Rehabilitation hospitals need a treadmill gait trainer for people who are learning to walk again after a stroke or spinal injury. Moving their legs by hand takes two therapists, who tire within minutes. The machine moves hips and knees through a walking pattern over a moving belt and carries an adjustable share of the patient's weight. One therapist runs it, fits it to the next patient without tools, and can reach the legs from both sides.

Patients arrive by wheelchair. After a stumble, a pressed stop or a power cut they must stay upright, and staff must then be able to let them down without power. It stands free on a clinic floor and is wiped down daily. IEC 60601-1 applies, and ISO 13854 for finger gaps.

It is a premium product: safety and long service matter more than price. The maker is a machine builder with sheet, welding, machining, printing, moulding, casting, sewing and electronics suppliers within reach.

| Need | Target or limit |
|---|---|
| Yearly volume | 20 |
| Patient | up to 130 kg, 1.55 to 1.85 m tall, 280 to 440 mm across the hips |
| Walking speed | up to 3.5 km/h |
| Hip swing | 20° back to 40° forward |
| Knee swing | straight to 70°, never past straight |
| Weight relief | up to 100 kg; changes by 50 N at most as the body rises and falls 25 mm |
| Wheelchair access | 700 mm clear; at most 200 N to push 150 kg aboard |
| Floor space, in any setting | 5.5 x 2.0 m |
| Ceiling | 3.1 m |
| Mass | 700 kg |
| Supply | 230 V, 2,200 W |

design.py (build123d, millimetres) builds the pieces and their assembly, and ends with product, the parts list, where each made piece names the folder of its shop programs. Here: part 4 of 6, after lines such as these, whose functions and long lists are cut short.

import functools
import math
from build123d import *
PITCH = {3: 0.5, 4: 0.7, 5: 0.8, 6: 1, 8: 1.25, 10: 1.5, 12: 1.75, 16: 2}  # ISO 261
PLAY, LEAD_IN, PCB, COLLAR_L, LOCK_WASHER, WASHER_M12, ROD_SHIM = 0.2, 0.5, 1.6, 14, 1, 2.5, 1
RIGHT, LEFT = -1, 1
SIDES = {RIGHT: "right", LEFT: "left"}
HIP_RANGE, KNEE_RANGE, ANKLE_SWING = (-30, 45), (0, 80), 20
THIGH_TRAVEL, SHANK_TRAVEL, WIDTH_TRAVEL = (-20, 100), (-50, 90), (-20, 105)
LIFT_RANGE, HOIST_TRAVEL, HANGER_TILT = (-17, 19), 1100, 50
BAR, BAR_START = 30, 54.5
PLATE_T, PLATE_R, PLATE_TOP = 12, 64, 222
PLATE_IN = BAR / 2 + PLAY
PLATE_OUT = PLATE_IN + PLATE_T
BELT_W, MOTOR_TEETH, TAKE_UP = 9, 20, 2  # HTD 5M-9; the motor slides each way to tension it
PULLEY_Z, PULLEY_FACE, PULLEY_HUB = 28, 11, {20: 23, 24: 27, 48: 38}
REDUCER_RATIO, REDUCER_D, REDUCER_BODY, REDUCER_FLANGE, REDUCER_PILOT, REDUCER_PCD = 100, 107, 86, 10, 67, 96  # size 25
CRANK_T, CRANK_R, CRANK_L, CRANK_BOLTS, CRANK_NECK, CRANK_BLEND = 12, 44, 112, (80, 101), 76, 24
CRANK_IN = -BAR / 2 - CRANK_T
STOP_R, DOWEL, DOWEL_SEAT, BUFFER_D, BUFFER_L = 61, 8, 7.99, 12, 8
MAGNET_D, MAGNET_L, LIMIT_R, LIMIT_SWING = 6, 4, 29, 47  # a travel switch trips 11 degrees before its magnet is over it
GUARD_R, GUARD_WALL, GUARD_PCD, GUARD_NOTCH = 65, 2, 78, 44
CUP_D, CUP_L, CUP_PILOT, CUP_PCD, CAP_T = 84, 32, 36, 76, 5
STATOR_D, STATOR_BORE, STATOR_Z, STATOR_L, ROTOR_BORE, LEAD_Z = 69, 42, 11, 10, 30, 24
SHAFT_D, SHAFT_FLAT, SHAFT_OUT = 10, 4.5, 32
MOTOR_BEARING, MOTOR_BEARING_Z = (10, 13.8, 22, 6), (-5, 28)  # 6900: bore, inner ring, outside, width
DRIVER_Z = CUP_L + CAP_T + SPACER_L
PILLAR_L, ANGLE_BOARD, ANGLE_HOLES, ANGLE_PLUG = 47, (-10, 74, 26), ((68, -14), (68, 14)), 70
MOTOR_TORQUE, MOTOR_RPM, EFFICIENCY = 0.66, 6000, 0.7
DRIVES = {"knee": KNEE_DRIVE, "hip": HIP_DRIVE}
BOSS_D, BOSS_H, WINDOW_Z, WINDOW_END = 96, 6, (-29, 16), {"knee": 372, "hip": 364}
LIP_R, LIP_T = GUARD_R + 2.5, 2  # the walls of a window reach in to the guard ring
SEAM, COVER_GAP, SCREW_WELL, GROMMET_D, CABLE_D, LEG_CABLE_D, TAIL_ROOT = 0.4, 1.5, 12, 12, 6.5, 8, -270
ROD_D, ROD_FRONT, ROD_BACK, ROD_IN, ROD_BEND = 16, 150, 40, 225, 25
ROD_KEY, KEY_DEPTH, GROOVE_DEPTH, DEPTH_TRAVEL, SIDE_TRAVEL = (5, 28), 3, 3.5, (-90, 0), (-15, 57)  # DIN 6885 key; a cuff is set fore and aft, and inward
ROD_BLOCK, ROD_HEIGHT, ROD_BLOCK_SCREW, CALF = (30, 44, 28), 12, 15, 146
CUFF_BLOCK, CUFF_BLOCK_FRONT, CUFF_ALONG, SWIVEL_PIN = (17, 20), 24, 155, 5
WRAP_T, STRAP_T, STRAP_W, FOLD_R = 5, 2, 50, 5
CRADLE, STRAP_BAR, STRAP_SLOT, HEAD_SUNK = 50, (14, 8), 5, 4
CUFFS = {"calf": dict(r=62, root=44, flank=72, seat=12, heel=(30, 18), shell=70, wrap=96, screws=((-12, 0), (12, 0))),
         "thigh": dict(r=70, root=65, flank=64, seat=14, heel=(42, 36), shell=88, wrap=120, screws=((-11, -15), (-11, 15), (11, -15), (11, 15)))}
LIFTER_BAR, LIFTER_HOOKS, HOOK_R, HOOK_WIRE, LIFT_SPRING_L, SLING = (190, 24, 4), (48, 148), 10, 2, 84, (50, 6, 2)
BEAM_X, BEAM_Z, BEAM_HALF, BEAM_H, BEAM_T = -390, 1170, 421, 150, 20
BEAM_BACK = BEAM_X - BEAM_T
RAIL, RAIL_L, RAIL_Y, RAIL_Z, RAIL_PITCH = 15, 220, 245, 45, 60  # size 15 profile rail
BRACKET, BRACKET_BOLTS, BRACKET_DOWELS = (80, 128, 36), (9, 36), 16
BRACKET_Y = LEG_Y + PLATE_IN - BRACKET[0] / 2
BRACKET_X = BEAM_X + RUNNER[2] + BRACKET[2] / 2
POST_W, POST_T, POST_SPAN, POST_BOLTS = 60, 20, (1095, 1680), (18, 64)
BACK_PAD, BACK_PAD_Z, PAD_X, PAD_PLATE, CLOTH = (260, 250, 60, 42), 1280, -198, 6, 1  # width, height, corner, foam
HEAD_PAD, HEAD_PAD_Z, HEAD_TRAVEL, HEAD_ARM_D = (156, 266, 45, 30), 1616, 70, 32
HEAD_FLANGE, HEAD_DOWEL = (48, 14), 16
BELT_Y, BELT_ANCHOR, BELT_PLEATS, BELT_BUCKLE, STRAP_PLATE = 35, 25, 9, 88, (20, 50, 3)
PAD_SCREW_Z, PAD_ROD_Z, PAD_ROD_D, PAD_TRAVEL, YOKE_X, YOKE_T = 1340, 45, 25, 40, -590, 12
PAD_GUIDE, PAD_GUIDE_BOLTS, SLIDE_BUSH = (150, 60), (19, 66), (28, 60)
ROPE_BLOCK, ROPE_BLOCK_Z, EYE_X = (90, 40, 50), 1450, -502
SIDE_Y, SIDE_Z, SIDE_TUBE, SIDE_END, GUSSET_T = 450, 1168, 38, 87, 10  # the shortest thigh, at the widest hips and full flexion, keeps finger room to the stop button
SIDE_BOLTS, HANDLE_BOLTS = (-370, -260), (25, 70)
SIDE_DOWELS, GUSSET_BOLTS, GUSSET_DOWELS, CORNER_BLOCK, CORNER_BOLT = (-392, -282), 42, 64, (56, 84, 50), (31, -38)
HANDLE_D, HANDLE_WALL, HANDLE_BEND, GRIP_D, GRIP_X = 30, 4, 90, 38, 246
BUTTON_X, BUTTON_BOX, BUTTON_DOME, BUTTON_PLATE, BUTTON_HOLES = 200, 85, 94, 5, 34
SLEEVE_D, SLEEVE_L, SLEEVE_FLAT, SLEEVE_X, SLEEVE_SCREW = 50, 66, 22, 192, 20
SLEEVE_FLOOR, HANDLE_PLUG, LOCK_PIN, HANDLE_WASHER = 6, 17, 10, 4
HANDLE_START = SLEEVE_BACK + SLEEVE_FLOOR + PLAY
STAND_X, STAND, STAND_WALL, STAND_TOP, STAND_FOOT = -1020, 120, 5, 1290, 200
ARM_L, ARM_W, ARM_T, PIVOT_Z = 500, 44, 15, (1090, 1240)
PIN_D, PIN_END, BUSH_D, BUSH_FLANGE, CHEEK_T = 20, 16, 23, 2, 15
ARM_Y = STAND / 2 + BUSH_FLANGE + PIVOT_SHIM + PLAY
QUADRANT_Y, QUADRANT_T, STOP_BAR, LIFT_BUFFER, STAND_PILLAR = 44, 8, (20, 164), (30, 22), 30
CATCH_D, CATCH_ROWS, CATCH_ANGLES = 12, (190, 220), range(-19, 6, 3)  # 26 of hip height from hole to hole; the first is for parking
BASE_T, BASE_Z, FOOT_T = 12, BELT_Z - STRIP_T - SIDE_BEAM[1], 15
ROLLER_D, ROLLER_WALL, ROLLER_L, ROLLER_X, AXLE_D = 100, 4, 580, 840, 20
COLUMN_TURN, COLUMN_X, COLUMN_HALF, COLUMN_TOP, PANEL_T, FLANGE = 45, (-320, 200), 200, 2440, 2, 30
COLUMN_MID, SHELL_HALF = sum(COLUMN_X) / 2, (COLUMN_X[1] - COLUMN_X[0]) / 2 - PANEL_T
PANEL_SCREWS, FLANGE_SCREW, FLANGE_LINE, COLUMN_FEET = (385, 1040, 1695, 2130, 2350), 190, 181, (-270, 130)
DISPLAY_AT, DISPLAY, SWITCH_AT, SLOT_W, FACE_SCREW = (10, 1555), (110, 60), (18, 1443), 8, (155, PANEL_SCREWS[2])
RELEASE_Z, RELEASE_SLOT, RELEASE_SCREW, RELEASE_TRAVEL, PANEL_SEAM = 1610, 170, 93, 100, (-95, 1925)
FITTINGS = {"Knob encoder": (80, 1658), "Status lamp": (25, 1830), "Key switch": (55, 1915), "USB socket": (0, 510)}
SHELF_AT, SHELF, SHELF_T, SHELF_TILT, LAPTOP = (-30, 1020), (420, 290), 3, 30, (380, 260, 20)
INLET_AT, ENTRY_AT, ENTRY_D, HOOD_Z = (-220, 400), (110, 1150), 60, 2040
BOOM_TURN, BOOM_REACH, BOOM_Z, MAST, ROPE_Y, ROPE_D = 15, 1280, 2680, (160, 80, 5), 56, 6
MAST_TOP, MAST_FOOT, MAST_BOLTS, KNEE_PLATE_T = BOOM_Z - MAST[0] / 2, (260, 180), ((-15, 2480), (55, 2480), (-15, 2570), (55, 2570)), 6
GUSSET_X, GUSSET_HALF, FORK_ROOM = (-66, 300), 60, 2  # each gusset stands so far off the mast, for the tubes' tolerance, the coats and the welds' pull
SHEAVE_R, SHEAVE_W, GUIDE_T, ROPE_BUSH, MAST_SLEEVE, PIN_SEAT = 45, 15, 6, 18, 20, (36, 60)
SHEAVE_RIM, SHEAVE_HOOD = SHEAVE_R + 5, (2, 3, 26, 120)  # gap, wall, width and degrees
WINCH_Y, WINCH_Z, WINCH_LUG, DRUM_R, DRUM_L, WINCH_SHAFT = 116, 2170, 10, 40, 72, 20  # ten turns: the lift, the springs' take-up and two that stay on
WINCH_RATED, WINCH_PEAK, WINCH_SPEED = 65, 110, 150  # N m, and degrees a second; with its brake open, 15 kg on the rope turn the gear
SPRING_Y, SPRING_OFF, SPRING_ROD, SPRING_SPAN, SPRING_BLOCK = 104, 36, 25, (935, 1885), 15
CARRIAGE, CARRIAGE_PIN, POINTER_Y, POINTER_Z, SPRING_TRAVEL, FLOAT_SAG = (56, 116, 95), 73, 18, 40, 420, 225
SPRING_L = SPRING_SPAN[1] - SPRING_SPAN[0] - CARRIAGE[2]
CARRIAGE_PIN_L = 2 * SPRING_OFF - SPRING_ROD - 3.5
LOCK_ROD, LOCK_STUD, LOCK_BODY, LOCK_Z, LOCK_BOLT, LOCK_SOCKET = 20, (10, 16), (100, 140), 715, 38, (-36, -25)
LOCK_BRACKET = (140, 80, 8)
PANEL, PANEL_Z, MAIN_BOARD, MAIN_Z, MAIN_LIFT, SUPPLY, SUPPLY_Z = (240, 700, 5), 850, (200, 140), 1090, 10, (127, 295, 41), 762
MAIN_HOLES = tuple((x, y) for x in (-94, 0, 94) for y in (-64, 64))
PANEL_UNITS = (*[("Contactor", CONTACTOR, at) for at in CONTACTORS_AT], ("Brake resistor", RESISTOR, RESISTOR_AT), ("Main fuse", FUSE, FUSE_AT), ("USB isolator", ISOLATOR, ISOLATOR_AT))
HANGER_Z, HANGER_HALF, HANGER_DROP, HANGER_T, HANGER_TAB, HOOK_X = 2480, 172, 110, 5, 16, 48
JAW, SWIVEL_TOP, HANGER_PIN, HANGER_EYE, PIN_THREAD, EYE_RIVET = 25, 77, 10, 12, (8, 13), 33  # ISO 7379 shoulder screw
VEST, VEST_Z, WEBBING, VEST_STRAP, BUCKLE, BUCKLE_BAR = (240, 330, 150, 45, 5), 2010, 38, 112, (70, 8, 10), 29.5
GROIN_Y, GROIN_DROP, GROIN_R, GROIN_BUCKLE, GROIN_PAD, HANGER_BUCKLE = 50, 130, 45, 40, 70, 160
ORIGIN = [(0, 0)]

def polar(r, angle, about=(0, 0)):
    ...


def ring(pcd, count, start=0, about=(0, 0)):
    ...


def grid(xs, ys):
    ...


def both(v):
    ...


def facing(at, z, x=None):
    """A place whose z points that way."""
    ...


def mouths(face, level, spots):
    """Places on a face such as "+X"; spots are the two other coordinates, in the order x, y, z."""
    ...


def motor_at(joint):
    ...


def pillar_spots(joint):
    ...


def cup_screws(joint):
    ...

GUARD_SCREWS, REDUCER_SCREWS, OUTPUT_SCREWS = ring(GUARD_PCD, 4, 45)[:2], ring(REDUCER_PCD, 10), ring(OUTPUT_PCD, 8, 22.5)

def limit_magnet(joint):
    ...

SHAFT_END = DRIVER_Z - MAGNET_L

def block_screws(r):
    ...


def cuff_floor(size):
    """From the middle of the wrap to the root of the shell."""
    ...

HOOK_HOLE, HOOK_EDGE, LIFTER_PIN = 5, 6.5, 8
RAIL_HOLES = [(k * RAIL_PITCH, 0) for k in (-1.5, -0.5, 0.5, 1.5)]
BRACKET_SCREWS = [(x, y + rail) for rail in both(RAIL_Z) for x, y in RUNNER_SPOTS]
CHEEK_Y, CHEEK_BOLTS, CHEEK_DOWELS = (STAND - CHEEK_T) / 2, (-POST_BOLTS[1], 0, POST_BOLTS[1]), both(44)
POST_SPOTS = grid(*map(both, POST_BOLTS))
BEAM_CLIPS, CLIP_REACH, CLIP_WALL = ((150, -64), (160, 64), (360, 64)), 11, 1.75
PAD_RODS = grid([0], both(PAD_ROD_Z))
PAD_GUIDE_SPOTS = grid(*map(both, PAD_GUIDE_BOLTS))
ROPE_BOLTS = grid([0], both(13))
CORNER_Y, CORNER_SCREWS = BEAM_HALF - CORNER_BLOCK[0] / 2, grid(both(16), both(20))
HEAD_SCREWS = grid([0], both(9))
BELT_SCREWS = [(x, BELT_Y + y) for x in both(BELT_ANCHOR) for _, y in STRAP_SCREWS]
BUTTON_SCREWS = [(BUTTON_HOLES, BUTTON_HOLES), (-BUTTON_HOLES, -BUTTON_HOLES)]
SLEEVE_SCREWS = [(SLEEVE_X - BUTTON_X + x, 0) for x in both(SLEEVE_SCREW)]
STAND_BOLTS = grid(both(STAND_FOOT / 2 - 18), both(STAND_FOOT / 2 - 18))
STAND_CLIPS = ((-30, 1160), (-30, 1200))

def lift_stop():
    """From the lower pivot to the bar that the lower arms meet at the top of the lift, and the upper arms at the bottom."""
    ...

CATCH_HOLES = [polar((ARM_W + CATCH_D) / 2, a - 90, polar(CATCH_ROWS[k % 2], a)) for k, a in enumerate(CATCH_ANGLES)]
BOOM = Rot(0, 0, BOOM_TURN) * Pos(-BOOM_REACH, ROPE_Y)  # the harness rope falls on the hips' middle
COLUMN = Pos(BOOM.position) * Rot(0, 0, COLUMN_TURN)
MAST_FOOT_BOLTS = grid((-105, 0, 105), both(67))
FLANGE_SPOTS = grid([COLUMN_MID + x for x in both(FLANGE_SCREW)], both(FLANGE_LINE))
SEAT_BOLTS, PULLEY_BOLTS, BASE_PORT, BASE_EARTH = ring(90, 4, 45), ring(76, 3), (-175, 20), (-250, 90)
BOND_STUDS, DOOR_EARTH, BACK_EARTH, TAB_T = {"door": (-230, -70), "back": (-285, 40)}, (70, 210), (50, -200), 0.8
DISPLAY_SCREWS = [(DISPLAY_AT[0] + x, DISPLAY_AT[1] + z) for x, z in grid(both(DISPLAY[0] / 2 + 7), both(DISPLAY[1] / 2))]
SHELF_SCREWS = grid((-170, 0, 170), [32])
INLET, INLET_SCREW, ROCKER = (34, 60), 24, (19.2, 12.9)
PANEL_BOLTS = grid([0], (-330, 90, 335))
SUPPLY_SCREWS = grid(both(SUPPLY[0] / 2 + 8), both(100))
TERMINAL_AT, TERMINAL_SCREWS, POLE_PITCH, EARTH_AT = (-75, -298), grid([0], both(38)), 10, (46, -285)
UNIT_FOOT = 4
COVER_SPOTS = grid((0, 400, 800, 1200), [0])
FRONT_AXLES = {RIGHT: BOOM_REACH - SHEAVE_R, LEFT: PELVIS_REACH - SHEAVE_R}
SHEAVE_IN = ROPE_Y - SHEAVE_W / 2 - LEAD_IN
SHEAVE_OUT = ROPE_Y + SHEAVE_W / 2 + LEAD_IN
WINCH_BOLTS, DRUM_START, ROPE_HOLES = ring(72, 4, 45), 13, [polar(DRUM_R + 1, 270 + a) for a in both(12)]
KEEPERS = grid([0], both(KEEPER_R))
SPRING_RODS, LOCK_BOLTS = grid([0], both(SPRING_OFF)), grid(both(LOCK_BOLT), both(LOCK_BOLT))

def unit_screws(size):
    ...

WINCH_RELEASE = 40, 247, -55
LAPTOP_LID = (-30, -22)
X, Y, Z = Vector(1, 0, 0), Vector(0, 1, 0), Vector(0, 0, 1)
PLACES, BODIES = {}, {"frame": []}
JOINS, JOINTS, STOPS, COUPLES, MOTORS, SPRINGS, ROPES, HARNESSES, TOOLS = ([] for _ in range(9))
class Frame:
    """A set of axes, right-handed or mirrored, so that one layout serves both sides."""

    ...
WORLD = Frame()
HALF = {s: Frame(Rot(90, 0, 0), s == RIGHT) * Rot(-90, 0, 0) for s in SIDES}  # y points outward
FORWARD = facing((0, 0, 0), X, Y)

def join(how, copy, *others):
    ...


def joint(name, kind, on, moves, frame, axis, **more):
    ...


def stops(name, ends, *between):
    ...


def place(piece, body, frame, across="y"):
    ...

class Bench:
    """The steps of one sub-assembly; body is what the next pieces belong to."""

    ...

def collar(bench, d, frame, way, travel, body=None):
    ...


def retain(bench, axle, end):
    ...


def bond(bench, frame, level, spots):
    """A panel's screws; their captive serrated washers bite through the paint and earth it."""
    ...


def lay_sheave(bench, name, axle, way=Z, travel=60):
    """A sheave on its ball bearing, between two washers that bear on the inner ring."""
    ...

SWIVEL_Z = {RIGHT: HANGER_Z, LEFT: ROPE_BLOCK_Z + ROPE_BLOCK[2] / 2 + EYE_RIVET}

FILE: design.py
def lay_winch(main, s, name, lugs):
    """Drum, sprung pulley and path of one rope: the harness's on the right of the mast, the pelvic frame's on the left."""
    flank = Frame(BOOM) * Rot(0, 0, 90 - 90 * s)
    sag = FLOAT_SAG if s == LEFT else 0
    foot = flank * Pos(0, SPRING_Y, SPRING_SPAN[0])
    rider, length = foot * Pos(0, 0, sag), SPRING_SPAN[1] - SPRING_SPAN[0]
    bench = Bench(f"{name} spring unit", f"{name} carriage")
    carriage = bench.put("Spring carriage", rider)
    axle = rider * facing((0, 0, CARRIAGE_PIN), Y, Z)
    lay_sheave(bench, f"{name} pulley", axle, X, 90)
    bench.put("Carriage pin", axle * Pos(0, 0, -CARRIAGE_PIN_L / 2), travel=90)
    join("press", carriage, *bench.fit("Slide bush", rider, "+Z", CARRIAGE[2] - SLIDE_BUSH[1] - 2, SPRING_RODS, 80))
    bench.fit("Spring rod", foot, "+Z", 0, SPRING_RODS, 140, "frame")
    sleeves = bench.fit("Spring sleeve", rider, "+Z", CARRIAGE[2], SPRING_RODS, SPRING_L + 10)
    for x, y in SPRING_RODS:
        spring = bench.put("Float spring" if sag else "Relief spring", rider * Pos(x, y, CARRIAGE[2]), travel=SPRING_L + 10, body="frame")
        SPRINGS.append({"copy": spring, "from": [bench.body, rider.point(x, y, CARRIAGE[2])], "to": ["frame", foot.point(x, y, length)]})
    bench.fit("Rod shim", foot, "+Z", length - ROD_SHIM, SPRING_RODS, 20, "frame")
    main.take(bench, flank.way(Y), 100)
    main.fit("Cap screw M10x30", foot, "-Z", -SPRING_BLOCK, SPRING_RODS)
    main.fit("Cap screw M10x30", foot, "+Z", length + SPRING_BLOCK, SPRING_RODS)
    joint(f"{name} spring", "slide", "frame", bench.body, rider, Z, range=[-sag, SPRING_TRAVEL - sag], holds_by="load")
    stops(f"{name} spring", [-sag], carriage, lugs[0])
    stops(f"{name} spring", [SPRING_TRAVEL - sag], sleeves[0], lugs[1])
    joint(f"{name} pulley", "hinge", bench.body, f"{name} pulley", axle, Z)

    lug = winch_frame(s)
    main.unit({"Winch motor": "frame", "Winch shaft": f"{name} drum"}, lug * Pos(0, 0, -WINCH_LUG / 2), -Z, 110)
    main.fit("Cap screw M6x20", lug, "+Z", WINCH_LUG / 2, WINCH_BOLTS)
    main.put("Drum", lug * Pos(0, 0, DRUM_START), travel=90, body=f"{name} drum")
    main.fit("Set screw M6x8", lug, "+Y", WINCH_SHAFT / 2 + 8, [(0, DRUM_START + DRUM_L + 10)], body=f"{name} drum")
    for x, y in KEEPERS:
        main.put("Rope keeper", lug * Pos(x, y, DRUM_START + 5.5), Y * math.copysign(1, y), 30)
    join("press", lugs[2], *main.fit("Dowel 8x80", lug, "+Z", -WINCH_LUG / 2, KEEPERS))
    joint(f"{name} winch", "hinge", "frame", f"{name} drum", lug, Z)  # against a load it winds on, and compresses the springs

    boom, y, r = Frame(BOOM), s * ROPE_Y, SHEAVE_R
    low = SPRING_SPAN[0] + sag + CARRIAGE_PIN
    way = [(f"{name} drum", (r, s * WINCH_Y, WINCH_Z + DRUM_R), Y * -s), ("frame", (r, s * (WINCH_Y - DRUM_R), WINCH_Z), -Z),
           (bench.body, (r, s * SPRING_Y, low), -Z), (bench.body, (0, s * SPRING_Y, low - r), -X), (bench.body, (-r, s * SPRING_Y, low), Z),
           ("frame", (-r, y, BOOM_Z), Z), ("frame", (0, y, BOOM_Z + r), X), ("frame", (FRONT_AXLES[s], y, BOOM_Z + r), X), ("frame", (FRONT_AXLES[s] + r, y, BOOM_Z), -Z)]
    fall = [("pelvis", EYE_X, SWIVEL_Z[s] + SWIVEL_TOP)] if s == LEFT else [("frame", 0, MAST_TOP - GUIDE_T), ("swivel", 0, SWIVEL_Z[s] + SWIVEL_TOP)]
    # 6 mm polyethylene braid of 30 kN, with an eye splice at its swivel
    ROPES.append({"d": ROPE_D, "finish": "black plastic", "through": [[body, boom.point(*p), boom.way(v)] for body, p, v in way] + [[body, [x, 0, z], [0, 0, -1]] for body, x, z in fall]})


LOCK = Frame(BOOM) * Pos(0, -SPRING_Y, LOCK_Z)


def winch_frame(s):
    return Frame(BOOM) * facing((0, s * WINCH_Y, WINCH_Z), X, Y * s)

def lay_weight_support(main):
    boom, names = Frame(BOOM), {RIGHT: "harness", LEFT: "pelvis"}
    bench, lugs = Bench("mast", "frame"), {}
    foot = bench.put("Mast foot", boom * Pos(0, 0, BASE_Z))
    mast = bench.put("Mast", boom * Pos(0, 0, BASE_Z + FOOT_T))
    join("weld", mast, foot, *bench.fit("Mast sleeve", boom, "+Y", -MAST[1] / 2, MAST_BOLTS, 100))
    for s in SIDES:
        lugs[s] = [bench.put("Spring lug", boom * Rot(0, 0, 90 - 90 * s) * Pos(0, SPRING_Y, z), Y) for z in (SPRING_SPAN[0] - SPRING_BLOCK, SPRING_SPAN[1])]
        lugs[s].append(bench.put("Winch lug", winch_frame(s), X))
        join("weld", mast, *lugs[s])
    join("weld", mast, bench.put("Lock bracket", LOCK * Rot(0, 0, 180), Y))
    main.take(bench, Z, 60)
    for spot in MAST_FOOT_BOLTS:
        main.fit("Cap screw M12x30", boom, "+Z", BASE_Z + FOOT_T, [spot])
    for s, name in names.items():
        lay_winch(main, s, name, lugs[s])
    lock = [place("Rod lock", "frame", LOCK), place("Lock rod", "harness carriage", LOCK * Pos(0, 0, SPRING_SPAN[0] - LOCK_Z))]
    main.steps.append({"put": lock, "path": [LOCK.way(-Z * 45), LOCK.way(-Y * 120)]})
    main.fit("Cap screw M8x25", LOCK, "+Z", LOCK_BRACKET[2], LOCK_BOLTS)
    join("glue", "Spring carriage-1", main.put("Pointer", boom * Pos(0, 0, SPRING_SPAN[0] + POINTER_Z), X, 30, body="harness carriage"))
    lay_ties(main, mast)
    lay_column(main)

    top, bench = boom * Pos(0, 0, BOOM_Z), Bench("boom", "frame")
    beam = bench.put("Boom", top)
    for s in SIDES:
        packer = bench.put("Boom packer", top * Pos(0, s * (MAST[1] + FORK_ROOM) / 2), Y * s)
        gusset = bench.put("Boom gusset", top * Pos(0, s * (SHEAVE_IN - KNEE_PLATE_T / 2)), Y * s)
        join("weld", packer, beam, gusset)
        for host, x, root, middle in ((gusset, 0, SHEAVE_IN, Z - X), (beam, FRONT_AXLES[s], MAST[1] / 2, Z + X)):
            join("weld", host, bench.put("Sheave hood", top * facing((x, s * (root + SHEAVE_HOOD[2] / 2), 0), Y * s, middle)))  # outside only
    guide = WORLD * Pos(0, 0, MAST_TOP - GUIDE_T)
    plate = bench.put("Rope guide", guide * Rot(0, 0, BOOM_TURN), -Z)
    join("weld", beam, plate, bench.put("Pin seat", top * facing((0, MAST[1] / 2 - MAST[2], 0), -Y, -X), X, 110))
    join("press", plate, bench.put("Rope bush", guide, travel=20))
    main.take(bench, Z, 160)
    for s, face in ((-1, "-Y"), (1, "+Y")):
        main.put("Fork shim", top * Pos(0, s * (MAST[1] + FORK_ROOM) / 2), -X, 160)
        main.fit("Washer M12", boom, face, s * SHEAVE_IN, MAST_BOLTS, 30)
    main.fit("Hex bolt M12x120", boom, "-Y", -SHEAVE_IN - WASHER_M12, MAST_BOLTS)
    main.fit("Lock nut M12", boom, "+Y", SHEAVE_IN + WASHER_M12, MAST_BOLTS, 30)
    for s, name in names.items():
        for end, x in (("rear", 0), ("front", FRONT_AXLES[s])):
            axle = top * facing((x, 0, 0), Y * s, -Z)
            if x:
                main.put("Sheave spacer", axle * Pos(0, 0, MAST[1] / 2))
            lay_sheave(main, f"{name} {end} sheave", axle * Pos(0, 0, ROPE_Y))
            joint(f"{name} {end} sheave", "hinge", "frame", f"{name} {end} sheave", axle * Pos(0, 0, ROPE_Y), Z)
            if x:
                main.put("Boom pin", axle * Pos(0, 0, SHEAVE_OUT), travel=120)
                retain(main, axle, -MAST[1] / 2)
            elif s == RIGHT:
                main.put("Load pin", axle * Pos(0, 0, SHEAVE_OUT), travel=160)
                main.fit("Set screw M6x8", top, "-X", -AXLE_D / 2 - 8, ORIGIN)
            else:
                collar(main, AXLE_D, axle * Pos(0, 0, SHEAVE_OUT), Z, 40)
    main.put("Boom cover", top * Pos(0, 0, MAST[0] / 2), travel=150)
    main.fit("Button screw M5x10", top, "+Z", MAST[0] / 2 + PANEL_T, COVER_SPOTS)
    lay_harness(main, guide)


def lay_harness(main, guide):
    """The vest clips to the hanger by four buckles, which also set its straps' length; chest and groin straps have their own."""
    bench = Bench("hanger", "hanger")
    yoke = bench.put("Hanger yoke", WORLD * Pos(0, 0, HANGER_Z))
    arms = {s: bench.put("Hanger arm", WORLD * Pos(0, s * HANGER_HALF, HANGER_Z - HANGER_DROP), Y * s) for s in SIDES}
    join("weld", yoke, *arms.values())  # TIG
    bolt = WORLD * Pos(0, 0, HANGER_Z)
    join("press", yoke, *bench.fit("Hanger bush", bolt, "+X", -HANGER_T / 2, ORIGIN, 20))
    for s, face in ((1, "+X"), (-1, "-X")):
        bench.fit("Swivel washer", bolt, face, s * (HANGER_T / 2 + LEAD_IN), ORIGIN, 20, "swivel")
    swivel = bench.put("Rope swivel", bolt, travel=45, body="swivel")
    bench.fit("Shoulder screw", bolt, "+X", JAW / 2, ORIGIN, 50, "swivel")
    bench.fit("Lock nut M8", bolt, "-X", -JAW / 2, ORIGIN, 20, "swivel")
    vest = bench.put("Harness vest", WORLD * Pos(0, 0, VEST_Z), -Z, 100)
    for s, x in grid(SIDES, both(HOOK_X)):
        hook = WORLD * Pos(x, s * HANGER_HALF, HANGER_Z - HANGER_DROP) * Rot(0, 0, 90 - 90 * s)
        buckle = bench.put("Harness buckle", hook * facing((0, -BUCKLE[2] / 2, -HANGER_BUCKLE), Y, Z))
        join("tie", bench.put("Hanger loop", hook, "threaded"), arms[s], buckle)
        strap = bench.put("Harness strap", hook, "threaded")
        join("sew", vest, strap)
        join("tie", strap, buckle)
    front = WORLD * Pos(VEST[0] / 2, 0, VEST_Z) * FORWARD
    for y in both(GROIN_Y):
        seat = front * Pos(y, -GROIN_BUCKLE) * Rot(0, 0, 90)
        buckle = bench.put("Harness buckle", seat * Pos(0, 0, STRAP_T))
        ends = [bench.put("Vest strap", seat, "threaded"), bench.put("Groin strap", WORLD * Pos(0, y, VEST_Z), "threaded")]
        join("sew", vest, *ends)
        join("sew", ends[1], bench.put("Groin pad", WORLD * Pos(0, y, VEST_Z), Y * math.copysign(1, y), 150))
        join("tie", buckle, *ends)
    chest = front * Pos(0, 110)
    buckle = bench.put("Harness buckle", chest * Pos(0, 0, STRAP_T))
    ends = [bench.put("Vest strap", chest * Rot(0, 0, turn), "threaded") for turn in (0, 180)]
    join("sew", vest, *ends)
    join("tie", buckle, *ends)  # rove round the buckle's locking bars
    main.take(bench, X, 300)
    joint("harness lift", "cord", "frame", "swivel", guide, -Z, range=[0, HOIST_TRAVEL])
    joint("hanger tilt", "hinge", "swivel", "hanger", bolt, X, range=list(both(HANGER_TILT)), holds_by="load")
    stops("hanger tilt", both(HANGER_TILT), yoke, swivel)
    TOOLS.append({"on": yoke, "at": [0, 0, VEST_Z], "payload_kg": 130})
    COUPLES.append({"follows": "harness lift", "drive": "harness winch", "ratio": math.radians(DRUM_R), "drum": "Drum-1"})
    MOTORS.append({"joint": "harness winch", "by": ["Winch motor-1", "Winch shaft-1"], "rated": WINCH_RATED, "peak": WINCH_PEAK, "speed": WINCH_SPEED, "brake": True})  # 1,600 N at 105 mm/s


ELECTRICS = Frame(BOOM) * facing((-MAST[0] / 2, 0, PANEL_Z), -X, -Y)
FACE = Frame(COLUMN) * facing((0, -COLUMN_HALF, 0), -Y, X)
DOOR = Frame(COLUMN) * facing((COLUMN_X[0], 0, 0), -X, -Y)
DESK = Frame(COLUMN) * Pos(SHELF_AT[0], -COLUMN_HALF, SHELF_AT[1])
MAINS = Frame(COLUMN) * facing((INLET_AT[0], COLUMN_HALF, INLET_AT[1]), Y, -X)
BOND_SPOTS = {"door": DOOR * facing((*DOOR_EARTH, 0), -Z, -Y), "back": MAINS * facing((*BACK_EARTH, 0), -Z, -Y)}


def lay_earth_tab(bench, name):
    bench.fit("Button screw M5x12", BOND_SPOTS[name], "-Z", 0, ORIGIN)
    for piece, z in (("Serrated washer M5", 0), ("Earth tab", LOCK_WASHER), ("Lock nut M5", LOCK_WASHER + TAB_T)):
        bench.put(piece, BOND_SPOTS[name] * Pos(0, 0, PANEL_T + z))


def lay_shell(main, piece, turn, low, high, face=None, spots=()):
    """A tray with its clinch nuts."""
    tray, line = Frame(COLUMN) * Pos(COLUMN_MID, 0) * Rot(0, 0, turn) * Pos(0, -COLUMN_HALF), COLUMN_HALF - FLANGE_LINE
    bench = Bench(f"{piece.lower()} {turn}", "frame")
    shell = bench.put(piece, tray * Pos(0, 0, low))
    for s, side in ((1, "-X"), (-1, "+X")):
        join("press", shell, *bench.fit("Clinch nut M4", tray, side, s * (SHELL_HALF - PANEL_T), [(line, z) for z in PANEL_SCREWS if low < z < high], 15))
    join("press", shell, *bench.fit("Clinch nut M4", tray, "-Z", high - PANEL_T, grid(both(FLANGE_SCREW), [line]), 15))
    if face:
        join("press", shell, *bench.fit("Clinch nut M3", face, "-Z", -PANEL_T, spots, 15))
        lay_ties(bench, shell)
    if face is FACE:
        bench.put("Shelf", DESK, -Y)
        bench.fit("Cap screw M5x14", DESK, "-Y", -SHELF_T, SHELF_SCREWS)
        bench.fit("Lock nut M5", DESK, "+Y", PANEL_T, SHELF_SCREWS, 40)
    if face is MAINS:
        lay_earth_tab(bench, "back")
    main.take(bench, tray.way(-Y), 40)
    return shell


def lay_release(main, wall):
    """Emergency lowering, without power or tools: held down, the handle opens the harness winch's brake, and the winch's governor lets the patient down."""
    bench, seat, column = Bench("scale panel", "frame"), wall * Pos(0, RELEASE_Z), Frame(COLUMN)
    bench.put("Scale panel", wall * Pos(0, BASE_Z))
    guide = bench.put("Release guide", seat, -Z)
    bench.fit("Button screw M4x8", seat, "+Z", 0, grid([0], both(RELEASE_SCREW)))
    handle = bench.put("Release handle", seat, travel=30, body="release")
    main.take(bench, wall.way(Z), 30)
    joint("emergency lowering", "slide", "frame", "release", seat, -Y, range=[0, RELEASE_TRAVEL], holds_by=[handle, guide])
    way = ((seat, (0, RELEASE_SCREW + 7, -9), Y), (column, (150, -70, 1790), (-0.7, -0.7, 0)), (column, (-30, -165, 1750), -X), (winch_frame(RIGHT) * Pos(0, 0, -WINCH_LUG / 2), WINCH_RELEASE, -Y))
    ROPES.append({"d": 5, "finish": "black plastic", "through": [["frame", frame.point(*at), frame.way(along)] for frame, at, along in way]})  # Bowden cable


def lay_column(main):
    t = PANEL[2]
    lay_ties(main, main.put("Electrics panel", ELECTRICS))
    main.fit("Button screw M5x10", ELECTRICS, "+Z", t, PANEL_BOLTS)
    supply, terminal, board = ELECTRICS * Pos(0, SUPPLY_Z - PANEL_Z, t), ELECTRICS * Pos(*TERMINAL_AT, t), ELECTRICS * Pos(0, MAIN_Z - PANEL_Z, t)
    main.put("Power supply", supply)
    main.fit("Button screw M4x8", supply, "+Z", 2, SUPPLY_SCREWS)
    for piece, size, at in PANEL_UNITS:
        main.put(piece, ELECTRICS * Pos(*at, t))
        main.fit("Button screw M4x8", ELECTRICS * Pos(*at, t), "+Z", UNIT_FOOT, unit_screws(size))
    main.put("Terminal block", terminal)
    main.fit("Button screw M4x8", terminal, "+Z", 2, TERMINAL_SCREWS)
    for seat in (ELECTRICS * Pos(*EARTH_AT, t), *[Frame(COLUMN) * Pos(*at, BASE_Z) for at in (BASE_EARTH, *BOND_STUDS.values())]):
        main.put("Serrated washer M5", seat, travel=20)
        main.fit("Earth screw", seat, "+Z", 2 * LOCK_WASHER, ORIGIN, 20)
    main.fit("Board spacer", board, "+Z", 0, MAIN_HOLES, 20)
    main.put("Main board", board * Pos(0, 0, MAIN_LIFT))
    main.fit("Cap screw M3x6", board, "+Z", MAIN_LIFT + PCB, MAIN_HOLES)

    column = Frame(COLUMN)
    shells = [lay_shell(main, "Column front", 0, BASE_Z, HOOD_Z, FACE, [*DISPLAY_SCREWS, FACE_SCREW]), lay_shell(main, "Column back", 180, BASE_Z, HOOD_Z, MAINS, grid(both(INLET_SCREW), [0]))]
    for turn in (0, 180):
        lay_shell(main, "Winch hood", turn, HOOD_Z, COLUMN_TOP)
    for (piece, z), (x, y) in grid((("Panel screw M5x10", BASE_Z), ("Panel screw M4x8", HOOD_Z)), FLANGE_SPOTS):
        main.lead(piece, column * Pos(x, y, z + PANEL_T), Z * 60, Y * math.copysign(25, -y), X * math.copysign(100, x))
    main.put("Display", FACE * Pos(*DISPLAY_AT))
    main.fit("Button screw M3x8", FACE, "+Z", 3, DISPLAY_SCREWS)
    main.fit("Button screw M3x8", FACE, "+Z", 0, [FACE_SCREW])
    join("snap", main.put("Reset switch", FACE * Pos(*SWITCH_AT)), shells[0])
    for piece, at in FITTINGS.items():
        main.unit({piece: "frame", **({"Knob": "knob"} if piece == "Knob encoder" else {})}, FACE * Pos(*at))
        main.fit("Panel nut", FACE, "-Z", -PANEL_T, [at], 26)
    joint("unloading knob", "hinge", "frame", "knob", FACE * Pos(*FITTINGS["Knob encoder"]), Z)
    main.put("Mains inlet", MAINS, travel=80)
    main.fit("Button screw M3x8", MAINS, "+Z", 3, grid(both(INLET_SCREW), [0]))
    laptop = [place("Laptop", "frame", DESK), place("Laptop screen", "frame", DESK * facing((0, LAPTOP_LID[0], LAPTOP[1] / 2 + 20), -Y, X))]
    join("rests", main.step(laptop, DESK.way((0, *polar(1, 90 + SHELF_TILT))), 80)[0], "Shelf-1")
    wall = column * facing((COLUMN_X[1], 0, 0), X, Y)
    lay_release(main, wall)
    bond(main, wall, 0, grid(both(FLANGE_LINE), PANEL_SCREWS))
    main.put("Entry grommet", wall * Pos(*ENTRY_AT, -PANEL_T / 2), travel=20)
    main.put("Column roof", column * Pos(0, 0, COLUMN_TOP), travel=180)
    bond(main, column, COLUMN_TOP + PANEL_T, FLANGE_SPOTS)


BEAM = WORLD * Pos(BEAM_BACK, 0, BEAM_Z) * FORWARD


def clip(bench, seat, d):
    """A P-clip with its screw; gives the hold for a harness."""
    copy = bench.put("Leg cable clip" if d == LEG_CABLE_D else "Cable clip", seat, travel=20, across="x")
    bench.fit("Button screw M5x10", seat, "+Z", 2, ORIGIN)
    return {"by": copy, "at": seat.point(0, -CLIP_REACH, d / 2 + CLIP_WALL), "along": seat.way(X)}


def lay_pivots(bench, x, housings):
    for s in SIDES:
        join("press", housings[s], *bench.fit("Pivot bush", HALF[s], "+Y", STAND / 2, grid([x], PIVOT_Z), 30))
    for z, body in zip(PIVOT_Z, ("lower arms", "upper arms")):
        bench.put("Pivot pin", WORLD * facing((x, 0, z), Y), travel=160, body=body)
    for s in SIDES:
        bench.fit("Pivot shim", HALF[s], "+Y", STAND / 2 + BUSH_FLANGE, grid([x], PIVOT_Z), 30)


def lay_lift_stops(bench, stand):
    pivot, half = WORLD * Pos(STAND_X, 0, PIVOT_Z[0]), STOP_BAR[1] / 2
    quadrants = [bench.put("Stop quadrant", pivot * Pos(0, y), X) for y in both(QUADRANT_Y)]
    bar = bench.fit("Stop bar", pivot, "+Y", -half, [lift_stop()], 160)[0]
    for piece in (stand, bar):
        join("weld", piece, *quadrants)
    for s in SIDES:
        join("press", bar, *bench.fit("Lift buffer", HALF[s] * Pos(STAND_X, 0, PIVOT_Z[0]), "+Y", half - LIFT_BUFFER[1], [lift_stop()], 40))
    bench.body = "catch rod"
    bench.fit("Catch rod", pivot, "+Y", -half, CATCH_HOLES[:1], 160)
    (x, z), y = CATCH_HOLES[0], QUADRANT_Y + QUADRANT_T / 2
    collar(bench, CATCH_D, pivot * facing((x, -y, z), -Y, -Z), Z, 50)
    loose = pivot * facing((x, y, z), Y, -Z)
    bench.put(f"Collar {CATCH_D}", loose, travel=50)
    bench.put("Short lever", loose * facing((CATCH_D / 2, 0, COLLAR_L / 2), X, Y), travel=20)
    joint("catch rod", "hinge", "frame", "catch rod", pivot * Pos(x, 0, z), Y, slack=True)
    bench.body = "frame"


def lay_pelvis(main):
    clips = {s: [] for s in SIDES}
    bench, foot = Bench("stand", "frame"), WORLD * Pos(STAND_X, 0, BASE_Z)
    plate, stand = bench.put("Stand foot", foot), bench.put("Stand", foot * Pos(0, 0, FOOT_T))
    join("weld", stand, plate, bench.put("Stand cap", WORLD * Pos(STAND_X, 0, STAND_TOP)))
    lay_lift_stops(bench, stand)
    lay_pivots(bench, STAND_X, dict.fromkeys(SIDES, stand))
    for s, ((x, z), d) in grid(SIDES, list(zip(STAND_CLIPS, (LEG_CABLE_D, CABLE_D)))):
        seat = HALF[s] * facing((STAND_X + x, STAND / 2, z), Y, -X)
        bench.put("Stand pillar", seat, travel=20)
        clips[s].append(clip(bench, seat * Pos(0, 0, STAND_PILLAR), d))
    main.take(bench, Y, 300)
    main.fit("Cap screw M12x30", foot, "+Z", FOOT_T, STAND_BOLTS)

    bench = Bench("pelvic frame", "pelvis")
    beam, post = bench.put("Crossbeam", BEAM), bench.put("Back post", BEAM, -Z)
    cheeks = {s: bench.put("Cheek", HALF[s] * Pos(STAND_X + ARM_L, CHEEK_Y, BEAM_Z), -X) for s in SIDES}
    for s, cheek in cheeks.items():
        join("press", cheek, *bench.fit("Dowel 6x24", BEAM, "+Z", -12, grid([s * CHEEK_Y], CHEEK_DOWELS)))
    bench.fit("Cap screw M8x35", BEAM, "+Z", BEAM_T, POST_SPOTS + grid(both(CHEEK_Y), CHEEK_BOLTS))
    lay_pivots(bench, STAND_X + ARM_L, cheeks)
    bench.put("Rope block", WORLD * Pos(BEAM_BACK - POST_T, 0, ROPE_BLOCK_Z), -X)
    bench.fit("Cap screw M8x25", BEAM * Pos(0, ROPE_BLOCK_Z - BEAM_Z), "+Z", -9, ROPE_BOLTS)
    bench.put("Eye bolt", WORLD * Pos(EYE_X, 0, ROPE_BLOCK_Z + ROPE_BLOCK[2] / 2))
    for s, side in SIDES.items():
        face, hip = HALF[s] * Pos(BEAM_X, 0, BEAM_Z) * FORWARD, f"{side} hip unit"
        bench.put("Corner block", face * Pos(CORNER_Y, 0, -BEAM_T), -Z)
        bench.fit("Cap screw M8x35", face * Pos(CORNER_Y, 0), "+Z", 0, CORNER_SCREWS)
        for y in both(RAIL_Z):
            rail = face * Pos(RAIL_Y, y)
            bench.put("Width rail", rail)
            bench.fit("Cap screw M4x20", rail, "+Z", RAIL - 5, RAIL_HOLES)
            bench.put("Width runner", face * Pos(BRACKET_Y, y), X, 170, body=hip)
        bracket = face * Pos(BRACKET_Y, 0, BRACKET_X - BEAM_X)
        bench.put("Hip bracket", bracket, body=hip)
        bench.fit("Cap screw M4x30", bracket, "+Z", BRACKET[2] / 2 - 11, BRACKET_SCREWS, body=hip)
        lever = bench.put("Large lever", face * facing((BRACKET_Y, 0, 40 - BEAM_T), -Z, Y), body=hip)
        joint(f"{side} hip width", "slide", "pelvis", hip, bracket, X, range=list(WIDTH_TRAVEL), holds_by=[lever, beam])
        stops(f"{side} hip width", WIDTH_TRAVEL, lever, beam)
        clips[s] += [clip(bench, face * facing((x, y, -BEAM_T), -Z, -X if y > 0 else X), CABLE_D if y > 0 else LEG_CABLE_D) for x, y in BEAM_CLIPS]
    for s in (RIGHT, LEFT):
        if s == LEFT:
            main.take(bench, Y, 60)
        for z, body in zip(PIVOT_Z, ("lower arms", "upper arms")):
            main.put("Parallel arm", HALF[s] * Pos(STAND_X, ARM_Y + ARM_T / 2, z), Y, 30, body=body)
    for (s, x), (z, body) in grid(grid(SIDES, (STAND_X, STAND_X + ARM_L)), list(zip(PIVOT_Z, ("lower arms", "upper arms")))):
        main.fit("Wide washer M8", HALF[s], "+Y", ARM_Y + ARM_T, [(x, z)], 20, body)
        main.fit("Cap screw M8x16", HALF[s], "+Y", ARM_Y + ARM_T + 2, [(x, z)], 60, body)
    joint("pelvis height", "hinge", "frame", "lower arms", WORLD * Pos(STAND_X, 0, PIVOT_Z[0]), -Y, range=list(LIFT_RANGE))
    stops("pelvis height", LIFT_RANGE[1:], "Parallel arm-1", "Lift buffer-1")
    stops("pelvis height", LIFT_RANGE[:1], "Parallel arm-2", "Lift buffer-1")
    joint("upper arms", "hinge", "frame", "upper arms", WORLD * Pos(STAND_X, 0, PIVOT_Z[1]), -Y)
    joint("pelvis level", "hinge", "lower arms", "pelvis", WORLD * Pos(STAND_X + ARM_L, 0, PIVOT_Z[0]), Y)
    COUPLES.append({"follows": "pelvis winch", "drive": "pelvis level", "ratio": -ARM_L / DRUM_R, "cable": True})  # the ratio with the arms level; the rope lifts, and weight lowers
    MOTORS.append({"joint": "pelvis height", "by": ["Winch motor-2", "Winch shaft-2"], "rated": WINCH_RATED * ARM_L / DRUM_R, "peak": WINCH_PEAK * ARM_L / DRUM_R, "speed": WINCH_SPEED * DRUM_R / ARM_L, "brake": True})
    return clips, post


def lay_pads(main, post):
    guide, bench = WORLD * Pos(BEAM_BACK - POST_T - PAD_GUIDE[1], 0, PAD_SCREW_Z) * FORWARD, Bench("pad guide", "pelvis")
    housing = bench.put("Pad guide", guide)
    join("press", housing, *bench.fit("Slide bush", guide, "+Z", 0, PAD_RODS, 70))
    main.take(bench, Y, 70)
    main.fit("Cap screw M8x80", guide, "-Z", 0, PAD_GUIDE_SPOTS, body="pelvis")
    pad, bench = WORLD * Pos(PAD_X + PAD_PLATE, 0, BACK_PAD_Z) * FORWARD, Bench("back pad", "back pad")
    yoke = WORLD * Pos(YOKE_X, 0, PAD_SCREW_Z) * FORWARD
    plate = bench.put("Back pad plate", pad)
    bench.step([place("Pad rod", "back pad", yoke * Pos(*p)) for p in PAD_RODS], [-1, 0, 0], 30)
    bench.fit("Sunk screw M6x20", pad, "+Z", 0, BACK_SCREWS)
    foam, cover = bench.put("Back pad foam", pad), bench.put("Back pad cover", pad)
    join("glue", plate, foam, cover)
    behind = pad * Pos(0, BELT_Y, -PAD_PLATE)
    buckle = bench.put("Belt buckle", behind * Pos(-BELT_BUCKLE, 0, -STRAP_T - BUCKLE[2]), -Z)
    join("tie", buckle, bench.put("Back strap", pad * Pos(0, BELT_Y), "threaded"))
    heads = -STRAP_T - STRAP_PLATE[2]
    bench.put("Strap plate", behind * Pos(BELT_ANCHOR, 0, heads), -Z, 100)
    bench.fit("Button screw M5x10", pad, "-Z", heads - PAD_PLATE, BELT_SCREWS)
    stops("back pad", [-PAD_TRAVEL], collar(bench, PAD_ROD_D, guide * Pos(*PAD_RODS[1], PAD_GUIDE[1] + POST_T + PAD_TRAVEL), -Z, 240), post)
    main.take(bench, X, 220)
    stops("back pad", [PAD_TRAVEL], collar(main, PAD_ROD_D, guide * Pos(*PAD_RODS[1], -PAD_TRAVEL - COLLAR_L), -Z, 80, "back pad"), housing)
    bench = Bench("pad screw", "pad screw")
    screw = bench.put("Pad screw", yoke * Pos(0, 0, 240))
    bench.put("Lock nut M12", yoke * Pos(0, 0, 0.1), -Z, 80)
    bench.put("Pad yoke", yoke, -Z, 80, body="back pad")
    bench.fit("Lock nut M12", yoke, "-Z", -YOKE_T - 0.1, ORIGIN, 60)
    knob = yoke * facing((0, 0, -30), -Z, Y)
    bench.put("Star knob", knob, travel=30)
    bench.fit("Set screw M4x6", knob, "+X", 12, [(0, 9)])
    main.take(bench, -X, 160, Y * 500)
    main.fit("Cap screw M6x25", yoke, "-Z", -YOKE_T, PAD_RODS, body="back pad")
    joint("back pad", "slide", "pelvis", "back pad", yoke, Z, range=list(both(PAD_TRAVEL)))
    joint("pad screw", "hinge", "back pad", "pad screw", yoke, Z)
    COUPLES.append({"follows": "back pad", "drive": "pad screw", "ratio": PITCH[12] / 360, "between": [post, screw]})

    pad, bench = WORLD * Pos(PAD_X + PAD_PLATE, 0, HEAD_PAD_Z) * FORWARD, Bench("head pad", "head pad")
    root = WORLD * Pos(BEAM_BACK, 0, HEAD_PAD_Z) * FORWARD
    arm = bench.put("Head pad arm", root)
    dowel = bench.fit("Dowel 8x20", root, "-Z", 10, [(0, -HEAD_DOWEL)])[0]
    join("press", arm, dowel)
    plate = bench.put("Head pad plate", pad)
    bench.fit("Sunk screw M6x20", pad, "+Z", 0, HEAD_SCREWS)
    join("glue", plate, bench.put("Head pad foam", pad), bench.put("Head pad cover", pad))
    main.take(bench, X, 60)
    lever = main.put("Large lever", root * facing((0, 0, 40 - POST_T), -Z, (-1, -0.5, 0)), travel=42, body="head pad")
    joint("head pad", "slide", "pelvis", "head pad", root, Y, range=[-HEAD_TRAVEL, 0], holds_by=[lever, post])
    stops("head pad", [0], lever, post)
    stops("head pad", [-HEAD_TRAVEL], dowel, post)


BACK_SCREWS = [(x, y + PAD_SCREW_Z - BACK_PAD_Z) for x, y in PAD_RODS]


def button_frame(s):
    return WORLD * Pos(BUTTON_X, s * SIDE_Y, SIDE_Z + SLEEVE_FLAT + BUTTON_PLATE)

def lay_handlebar(main, s):
    side, arm, outside = SIDES[s], HALF[s] * Pos(0, SIDE_Y, SIDE_Z), BEAM_HALF + GUSSET_T
    main.body, end = "pelvis", HALF[s] * Pos(BEAM_BACK, 0, BEAM_Z)
    gusset = main.put("Side gusset", HALF[s] * Pos(BEAM_BACK, BEAM_HALF + GUSSET_T / 2, SIDE_Z), Y)
    join("press", "Crossbeam-1", *main.fit("Dowel 10x30", end, "+Y", outside - 30, grid([BEAM_T / 2], both(GUSSET_DOWELS))))
    main.fit("Cap screw M8x25", end, "+Y", outside, grid([BEAM_T / 2], both(GUSSET_BOLTS)) + grid(CORNER_BOLT[1:], both(CORNER_BOLT[0])))
    main.put("Side arm", arm, Y)
    main.put("Arm core", arm, -X, 190)
    join("press", gusset, *main.fit("Dowel 10x30", HALF[s], "+Y", BEAM_HALF + PLAY, grid(SIDE_DOWELS, [SIDE_Z]), 60))
    main.fit("Cap screw M8x60", arm, "-Y", -SIDE_TUBE / 2 - GUSSET_T, grid(SIDE_BOLTS, [0]))
    main.fit("Lock nut M8", arm, "+Y", SIDE_TUBE / 2, grid(SIDE_BOLTS, [0]), 20)

    handle, root = Bench(f"{side} handlebar", f"{side} handlebar"), arm * facing((HANDLE_START, 0, 0), X, Z)
    bar = handle.put(f"Handlebar {side}", arm)
    join("weld", bar, handle.put("Handlebar plug", root, -Z, 30))  # TIG, dressed flush
    grip = place(f"Grip {side}", handle.body, arm)
    handle.steps.append({"put": [grip], "along": bar})
    join("press", grip, bar)
    bench, button, hub = Bench(f"{side} handlebar mount", "pelvis"), button_frame(s), arm * Pos(SLEEVE_X, 0)
    sleeve = bench.put("Button sleeve", hub * facing((0, 0, 0), X, Z))
    join("weld", sleeve, bench.put("Handlebar core", arm, -X))  # TIG
    bench.take(handle, X, 80)
    spigot = -SLEEVE_FLOOR - 2 * PLAY
    bench.fit("Thick washer M8", root, "-Z", spigot, ORIGIN, 170, handle.body)
    bench.fit("Cap screw M8x16", root, "-Z", spigot - HANDLE_WASHER, ORIGIN, 180, handle.body)
    bench.put("Button plate", button)
    bench.fit("Sunk screw M5x10", button, "+Z", 0, SLEEVE_SCREWS)
    _, lid, dome = bench.unit({"Stop box": "pelvis", "Stop lid": "pelvis", "Stop dome": f"{side} stop"}, button)
    bench.fit("Cap screw M4x12", button, "-Z", -BUTTON_PLATE, BUTTON_SCREWS)
    lever = bench.put("Handlebar lever", hub * facing((SLEEVE_SCREW, 0, -HANDLE_D / 2), -Z, -X), travel=20)
    lock, seat = f"{side} handlebar pin", hub * facing((0, SLEEVE_D / 2, 0), Y, X)  # on the therapist's side, clear of the patient
    pin = bench.put("Handlebar pin", seat, travel=70, body=lock)
    main.take(bench, X, 100)
    main.fit("Button screw M8x50", arm, "+Y", SIDE_TUBE / 2, grid(HANDLE_BOLTS, [0]))
    main.fit("Lock nut M8", arm, "-Y", -SIDE_TUBE / 2, grid(HANDLE_BOLTS, [0]), 20)
    joint(f"{side} stop", "slide", "pelvis", f"{side} stop", button, -Z, range=[0, 6], holds_by=[dome, lid])
    joint(lock, "slide", "pelvis", lock, seat, Z, range=[0, SLEEVE_D - 1], comes_out=True)
    stops(lock, [0], pin, sleeve)
    joint(handle.body, "hinge", "pelvis", handle.body, WORLD * Pos(SLEEVE_X, s * SIDE_Y, SIDE_Z), X * -s, after={lock: SLEEVE_D - 1}, holds_by=[lever, bar])  # turned out, the bars leave 805 clear
    main.body = "frame"


def motor_frame(frame, kind):
    return frame * facing((*motor_at(kind), PLATE_IN), -Z, polar(1, DRIVES[kind]["socket"]))


def sensor_frame(frame, kind):
    return frame * facing((0, 0, PLATE_IN - PILLAR_L), -Z, polar(1, DRIVES[kind]["sensor"]))


def lay_motor(name, fixed, axis):
    turning = f"{name} rotor"
    rotor = Bench(turning, turning)
    shaft, magnets = rotor.put("Rotor shaft", axis), rotor.put("Rotor", axis * Pos(0, 0, STATOR_Z - 1))
    join("glue", shaft, magnets, rotor.put("Encoder magnet", axis * Pos(0, 0, SHAFT_END + 1 - MAGNET_L)))
    bench, rings = Bench(f"{name} motor", fixed), {"Motor bearing outer": fixed, "Motor bearing inner": turning}
    cup, stator = bench.put("Motor cup", axis, across="x"), bench.put("Stator", axis)
    join("glue", cup, stator)
    join("press", cup, *bench.fit("Lead bush", axis, "+Y", CUP_D / 2 - 7, [(0, LEAD_Z)], 20))
    front = bench.unit(rings, axis * Pos(0, 0, MOTOR_BEARING_Z[0]))
    bench.take(rotor, axis.way(Z), 80)
    rear = bench.unit(rings, axis * Pos(0, 0, MOTOR_BEARING_Z[1]))
    join("press", shaft, front[1], rear[1])
    cap = Bench(f"{name} motor cap", fixed)
    join("press", cap.put("Motor cap", axis * Pos(0, 0, CUP_L)),
         cap.put("Wave washer", axis * Pos(0, 0, MOTOR_BEARING_Z[1] + MOTOR_BEARING[3]), -Z))
    bench.take(cap, axis.way(Z), 60)
    bench.fit("Motor spacer", axis, "+Z", CUP_L + CAP_T, ring(CUP_PCD, 4, 45), 20)
    driver = bench.put("Driver board", axis * Pos(0, 0, DRIVER_Z), across="x")
    bench.fit("Cap screw M3x6", axis, "+Z", DRIVER_Z + PCB, ring(CUP_PCD, 4, 45))
    joint(turning, "hinge", fixed, turning, axis, Z if axis.mirrored else -Z)
    return bench, stator, magnets, driver


def lay_drive(s, kind, frame, fixed, link, moving, bar_piece, span):
    """One powered joint: its plate stands in frame, its crank and bar in link."""
    name, drive = f"{SIDES[s]} {kind}", DRIVES[kind]
    bench, axis = Bench(f"{name} drive", fixed), motor_frame(frame, kind)
    bench.put(f"{kind.title()} plate", frame * Pos(0, 0, PLATE_IN + PLATE_T / 2), across="z")
    _, spline, generator = bench.unit({"Reducer case": fixed, "Flexspline": moving, "Wave generator": f"{name} input"}, frame, -Z)
    bench.fit("Cap screw M5x20", frame, "-Z", PLATE_IN - REDUCER_FLANGE, REDUCER_SCREWS)
    motor, stator, rotor, driver = lay_motor(name, fixed, axis)
    bench.take(motor, frame.way(-Z), 60)
    bench.fit("Cap screw M4x20", frame, "+Z", PLATE_OUT, cup_screws(kind))
    pulleys = []
    for piece, body, at, turn in (("Motor pulley", f"{name} rotor", motor_at(kind), drive["socket"]), (f"{kind.title()} pulley", f"{name} input", (0, 0), 0)):
        wheel = frame * Pos(*at, PULLEY_Z) * Rot(0, 0, turn)
        pulleys.append(bench.put(piece, wheel, body=body))
        bench.fit("Set screw M4x6", wheel, "+X", SHAFT_FLAT + 6, [(0, PULLEY_FACE + 5.5)], body=body)
    belt = bench.put(f"{kind.title()} belt", frame * Pos(0, 0, PULLEY_Z + 1 + PULLEY_FACE / 2) * Rot(0, 0, drive["motor"]), "wound")  # endless, slipped on with the motor slid in

    arm, inside = Bench(f"{name} crank", moving), link * Pos(0, 0, CRANK_IN)
    crank, bar = arm.put("Crank", inside, across="x"), arm.put(bar_piece, link, across="x")
    dowel = arm.put("Stop dowel", link * Pos(0, -STOP_R, CRANK_IN + 4))
    join("press", dowel, crank)
    if kind == "hip":
        join("press", dowel, arm.put("Stop buffer", link * Pos(0, -STOP_R, WINDOW_Z[1] + LIP_T + LEAD_IN)))
    arm.fit("Cap screw M10x30", link, "+Z", BAR / 2 - 11, [(0, -r) for r in CRANK_BOLTS])
    seat = arm.fit("Magnet seat", inside, "-Z", 0, ORIGIN, 20)[0]
    join("glue", crank, seat)
    for piece, host, at in (("Encoder magnet", seat, (0, 0)), ("Limit magnet", crank, limit_magnet(kind))):
        join("glue", host, *arm.fit(piece, inside, "-Z", MAGNET_L / 2, [at], 20))
    arm.put("Guard ring", inside, -Z, across="x")
    arm.fit("Button screw M3x8", inside, "-Z", -GUARD_WALL, GUARD_SCREWS)
    bench.take(arm, frame.way(-Z), 80)
    bench.fit("Cap screw M8x12", inside, "-Z", 8.5, OUTPUT_SCREWS, body=moving)
    PLACES["Flexspline"][-1] = link.proper("y")
    bench.fit("Sensor pillar", frame, "-Z", PLATE_IN, pillar_spots(kind), 60)
    sensor = bench.put("Angle board", sensor_frame(frame, kind))
    last = bench.fit("Cap screw M3x6", sensor_frame(frame, kind), "+Z", PCB, ANGLE_HOLES)[-1]
    wire_drive(name, kind, frame, stator, driver, sensor, last)

    turn = -Z if frame.mirrored else Z
    flexion = 1 if kind == "hip" else -1
    joint(name, "hinge", fixed, moving, frame, turn * flexion, range=span)
    joint(f"{name} input", "hinge", fixed, f"{name} input", frame, turn)
    COUPLES.append({"follows": f"{name} input", "drive": name, "ratio": -flexion * REDUCER_RATIO, "between": [generator, spline], "unit": True})
    COUPLES.append({"follows": f"{name} rotor", "drive": f"{name} input", "between": pulleys, "belt": belt})
    ratio = REDUCER_RATIO * drive["teeth"] / MOTOR_TEETH
    MOTORS.append({"joint": name, "by": [stator, rotor], "rated": int(MOTOR_TORQUE * ratio * EFFICIENCY), "peak": drive["peak"], "speed": 6 * MOTOR_RPM / ratio, "brake": False})  # no holding brake: the driver board's dynamic brake stops it
    return bench, bar, driver


def lay_length(bench, name, on, frame, bar, plunger_y, lever, stop, travel):
    """A link's length: an index plunger sets it, a lever takes out the play, and a screw in the bar's groove ends it."""
    seat = frame * Pos(0, plunger_y, PLATE_OUT)
    pair = bench.unit({"Plunger body": bench.body, "Plunger pin": f"{name} plunger"}, seat, travel=30)
    joint(f"{name} plunger", "slide", bench.body, f"{name} plunger", seat, Z, range=[0, 7], holds_by=pair)
    stops(f"{name} plunger", (0, 7), *pair)
    joint(f"{name} length", "slide", on, bench.body, frame * Pos(0, plunger_y), -Y, range=list(travel), after={f"{name} plunger": 7}, holds_by=[lever or pair[1], bar])
    stops(f"{name} length", travel, stop, bar)


def lay_cuff(bench, size, seat, screw):
    """seat: the shell's back, with x toward the limb. Gives the shell and the limb's middle."""
    cuff, name = CUFFS[size], size.title()
    centre, heads = seat * Pos(cuff["seat"] + cuff_floor(size), 0), cuff["seat"] - HEAD_SUNK
    shell = bench.put(f"{name} shell", centre, X, 20)
    if size == "calf":
        bench.fit(screw, seat, "+X", heads, cuff["screws"])
    else:
        for mouth in mouths("+X", heads, cuff["screws"]):
            bench.steps.append({"put": [place(screw, bench.body, seat * mouth)], "path": [seat.way(move) for move in (X * 60, -Z * 110, -Y * 400)]})
    wrap, strap = bench.put(f"{name} wrap", centre, "wound"), bench.put(f"{name} strap", centre, "threaded")
    join("tie", strap, shell)
    join("sew", wrap, strap)
    return shell, centre.point(0, 0, 0)


def lay_rod_cuff(bench, seat, name, handle):
    """A block on the link, a bent rod that slides fore and aft in it on a key, and a cuff that slides sideways and swivels on the rod."""
    link, slider = bench.body, Bench(f"{name} rod", f"{name} rod")
    guide = bench.put("Rod block", seat)
    bench.fit("Cap screw M5x30", seat, "+Z", ROD_BLOCK[2] - 7, block_screws(0))
    axes = Frame((seat * Pos(0, 0, ROD_HEIGHT)).proper("y"))
    rod = slider.put("Cuff rod", axes)
    key = slider.put("Rod key", axes * facing((0, ROD_D / 2 - KEY_DEPTH + 0.25, 0), Y, X), travel=15, body=link)
    bench.take(slider, axes.way(-X), 190)
    join("glue", key, guide)  # retaining compound
    lever = bench.put("Short lever", seat * Pos(0, 0, ROD_HEIGHT + ROD_D / 2) * Rot(0, 0, handle), travel=20)
    joint(f"{name} depth", "slide", link, slider.body, axes, X, range=list(DEPTH_TRAVEL), holds_by=[lever, rod])
    stops(f"{name} depth", DEPTH_TRAVEL, key, rod)
    bench.body, swivel, pivot = name, axes * Pos(-ROD_BACK, 0, -CUFF_ALONG), seat * Pos(-ROD_BACK, 0, ROD_HEIGHT - CUFF_ALONG)
    holder = bench.put("Cuff block", swivel, -Z, 100)
    pin = bench.fit("Dowel 5x12", swivel, "+Y", ROD_D / 2 - GROOVE_DEPTH + 1.3, ORIGIN)[0]
    join("press", pin, holder)
    lever = bench.put("Short lever", pivot * facing((-ROD_D / 2, 0, -CUFF_BLOCK[1] / 2), -X, -Y), travel=20)
    joint(name, "turn-slide", slider.body, name, swivel, -Z, range={"turn": list(both(ANKLE_SWING)), "slide": list(SIDE_TRAVEL)}, holds_by=[lever, rod])
    stops(f"{name}.turn", both(ANKLE_SWING), pin, rod)
    stops(f"{name}.slide", SIDE_TRAVEL, pin, rod)
    cuff = lay_cuff(bench, "calf", pivot * facing((CUFF_BLOCK_FRONT, 0, 0), Y, X), "Sunk screw M5x16")
    bench.body = link
    return cuff


def hook_drop(t):
    """From a hole's middle, in a wall t thick, to the middle of the spring's eye that hangs in it."""
    return HOOK_HOLE / 2 + math.sqrt((HOOK_R - HOOK_WIRE / 2) ** 2 - (t / 2) ** 2)
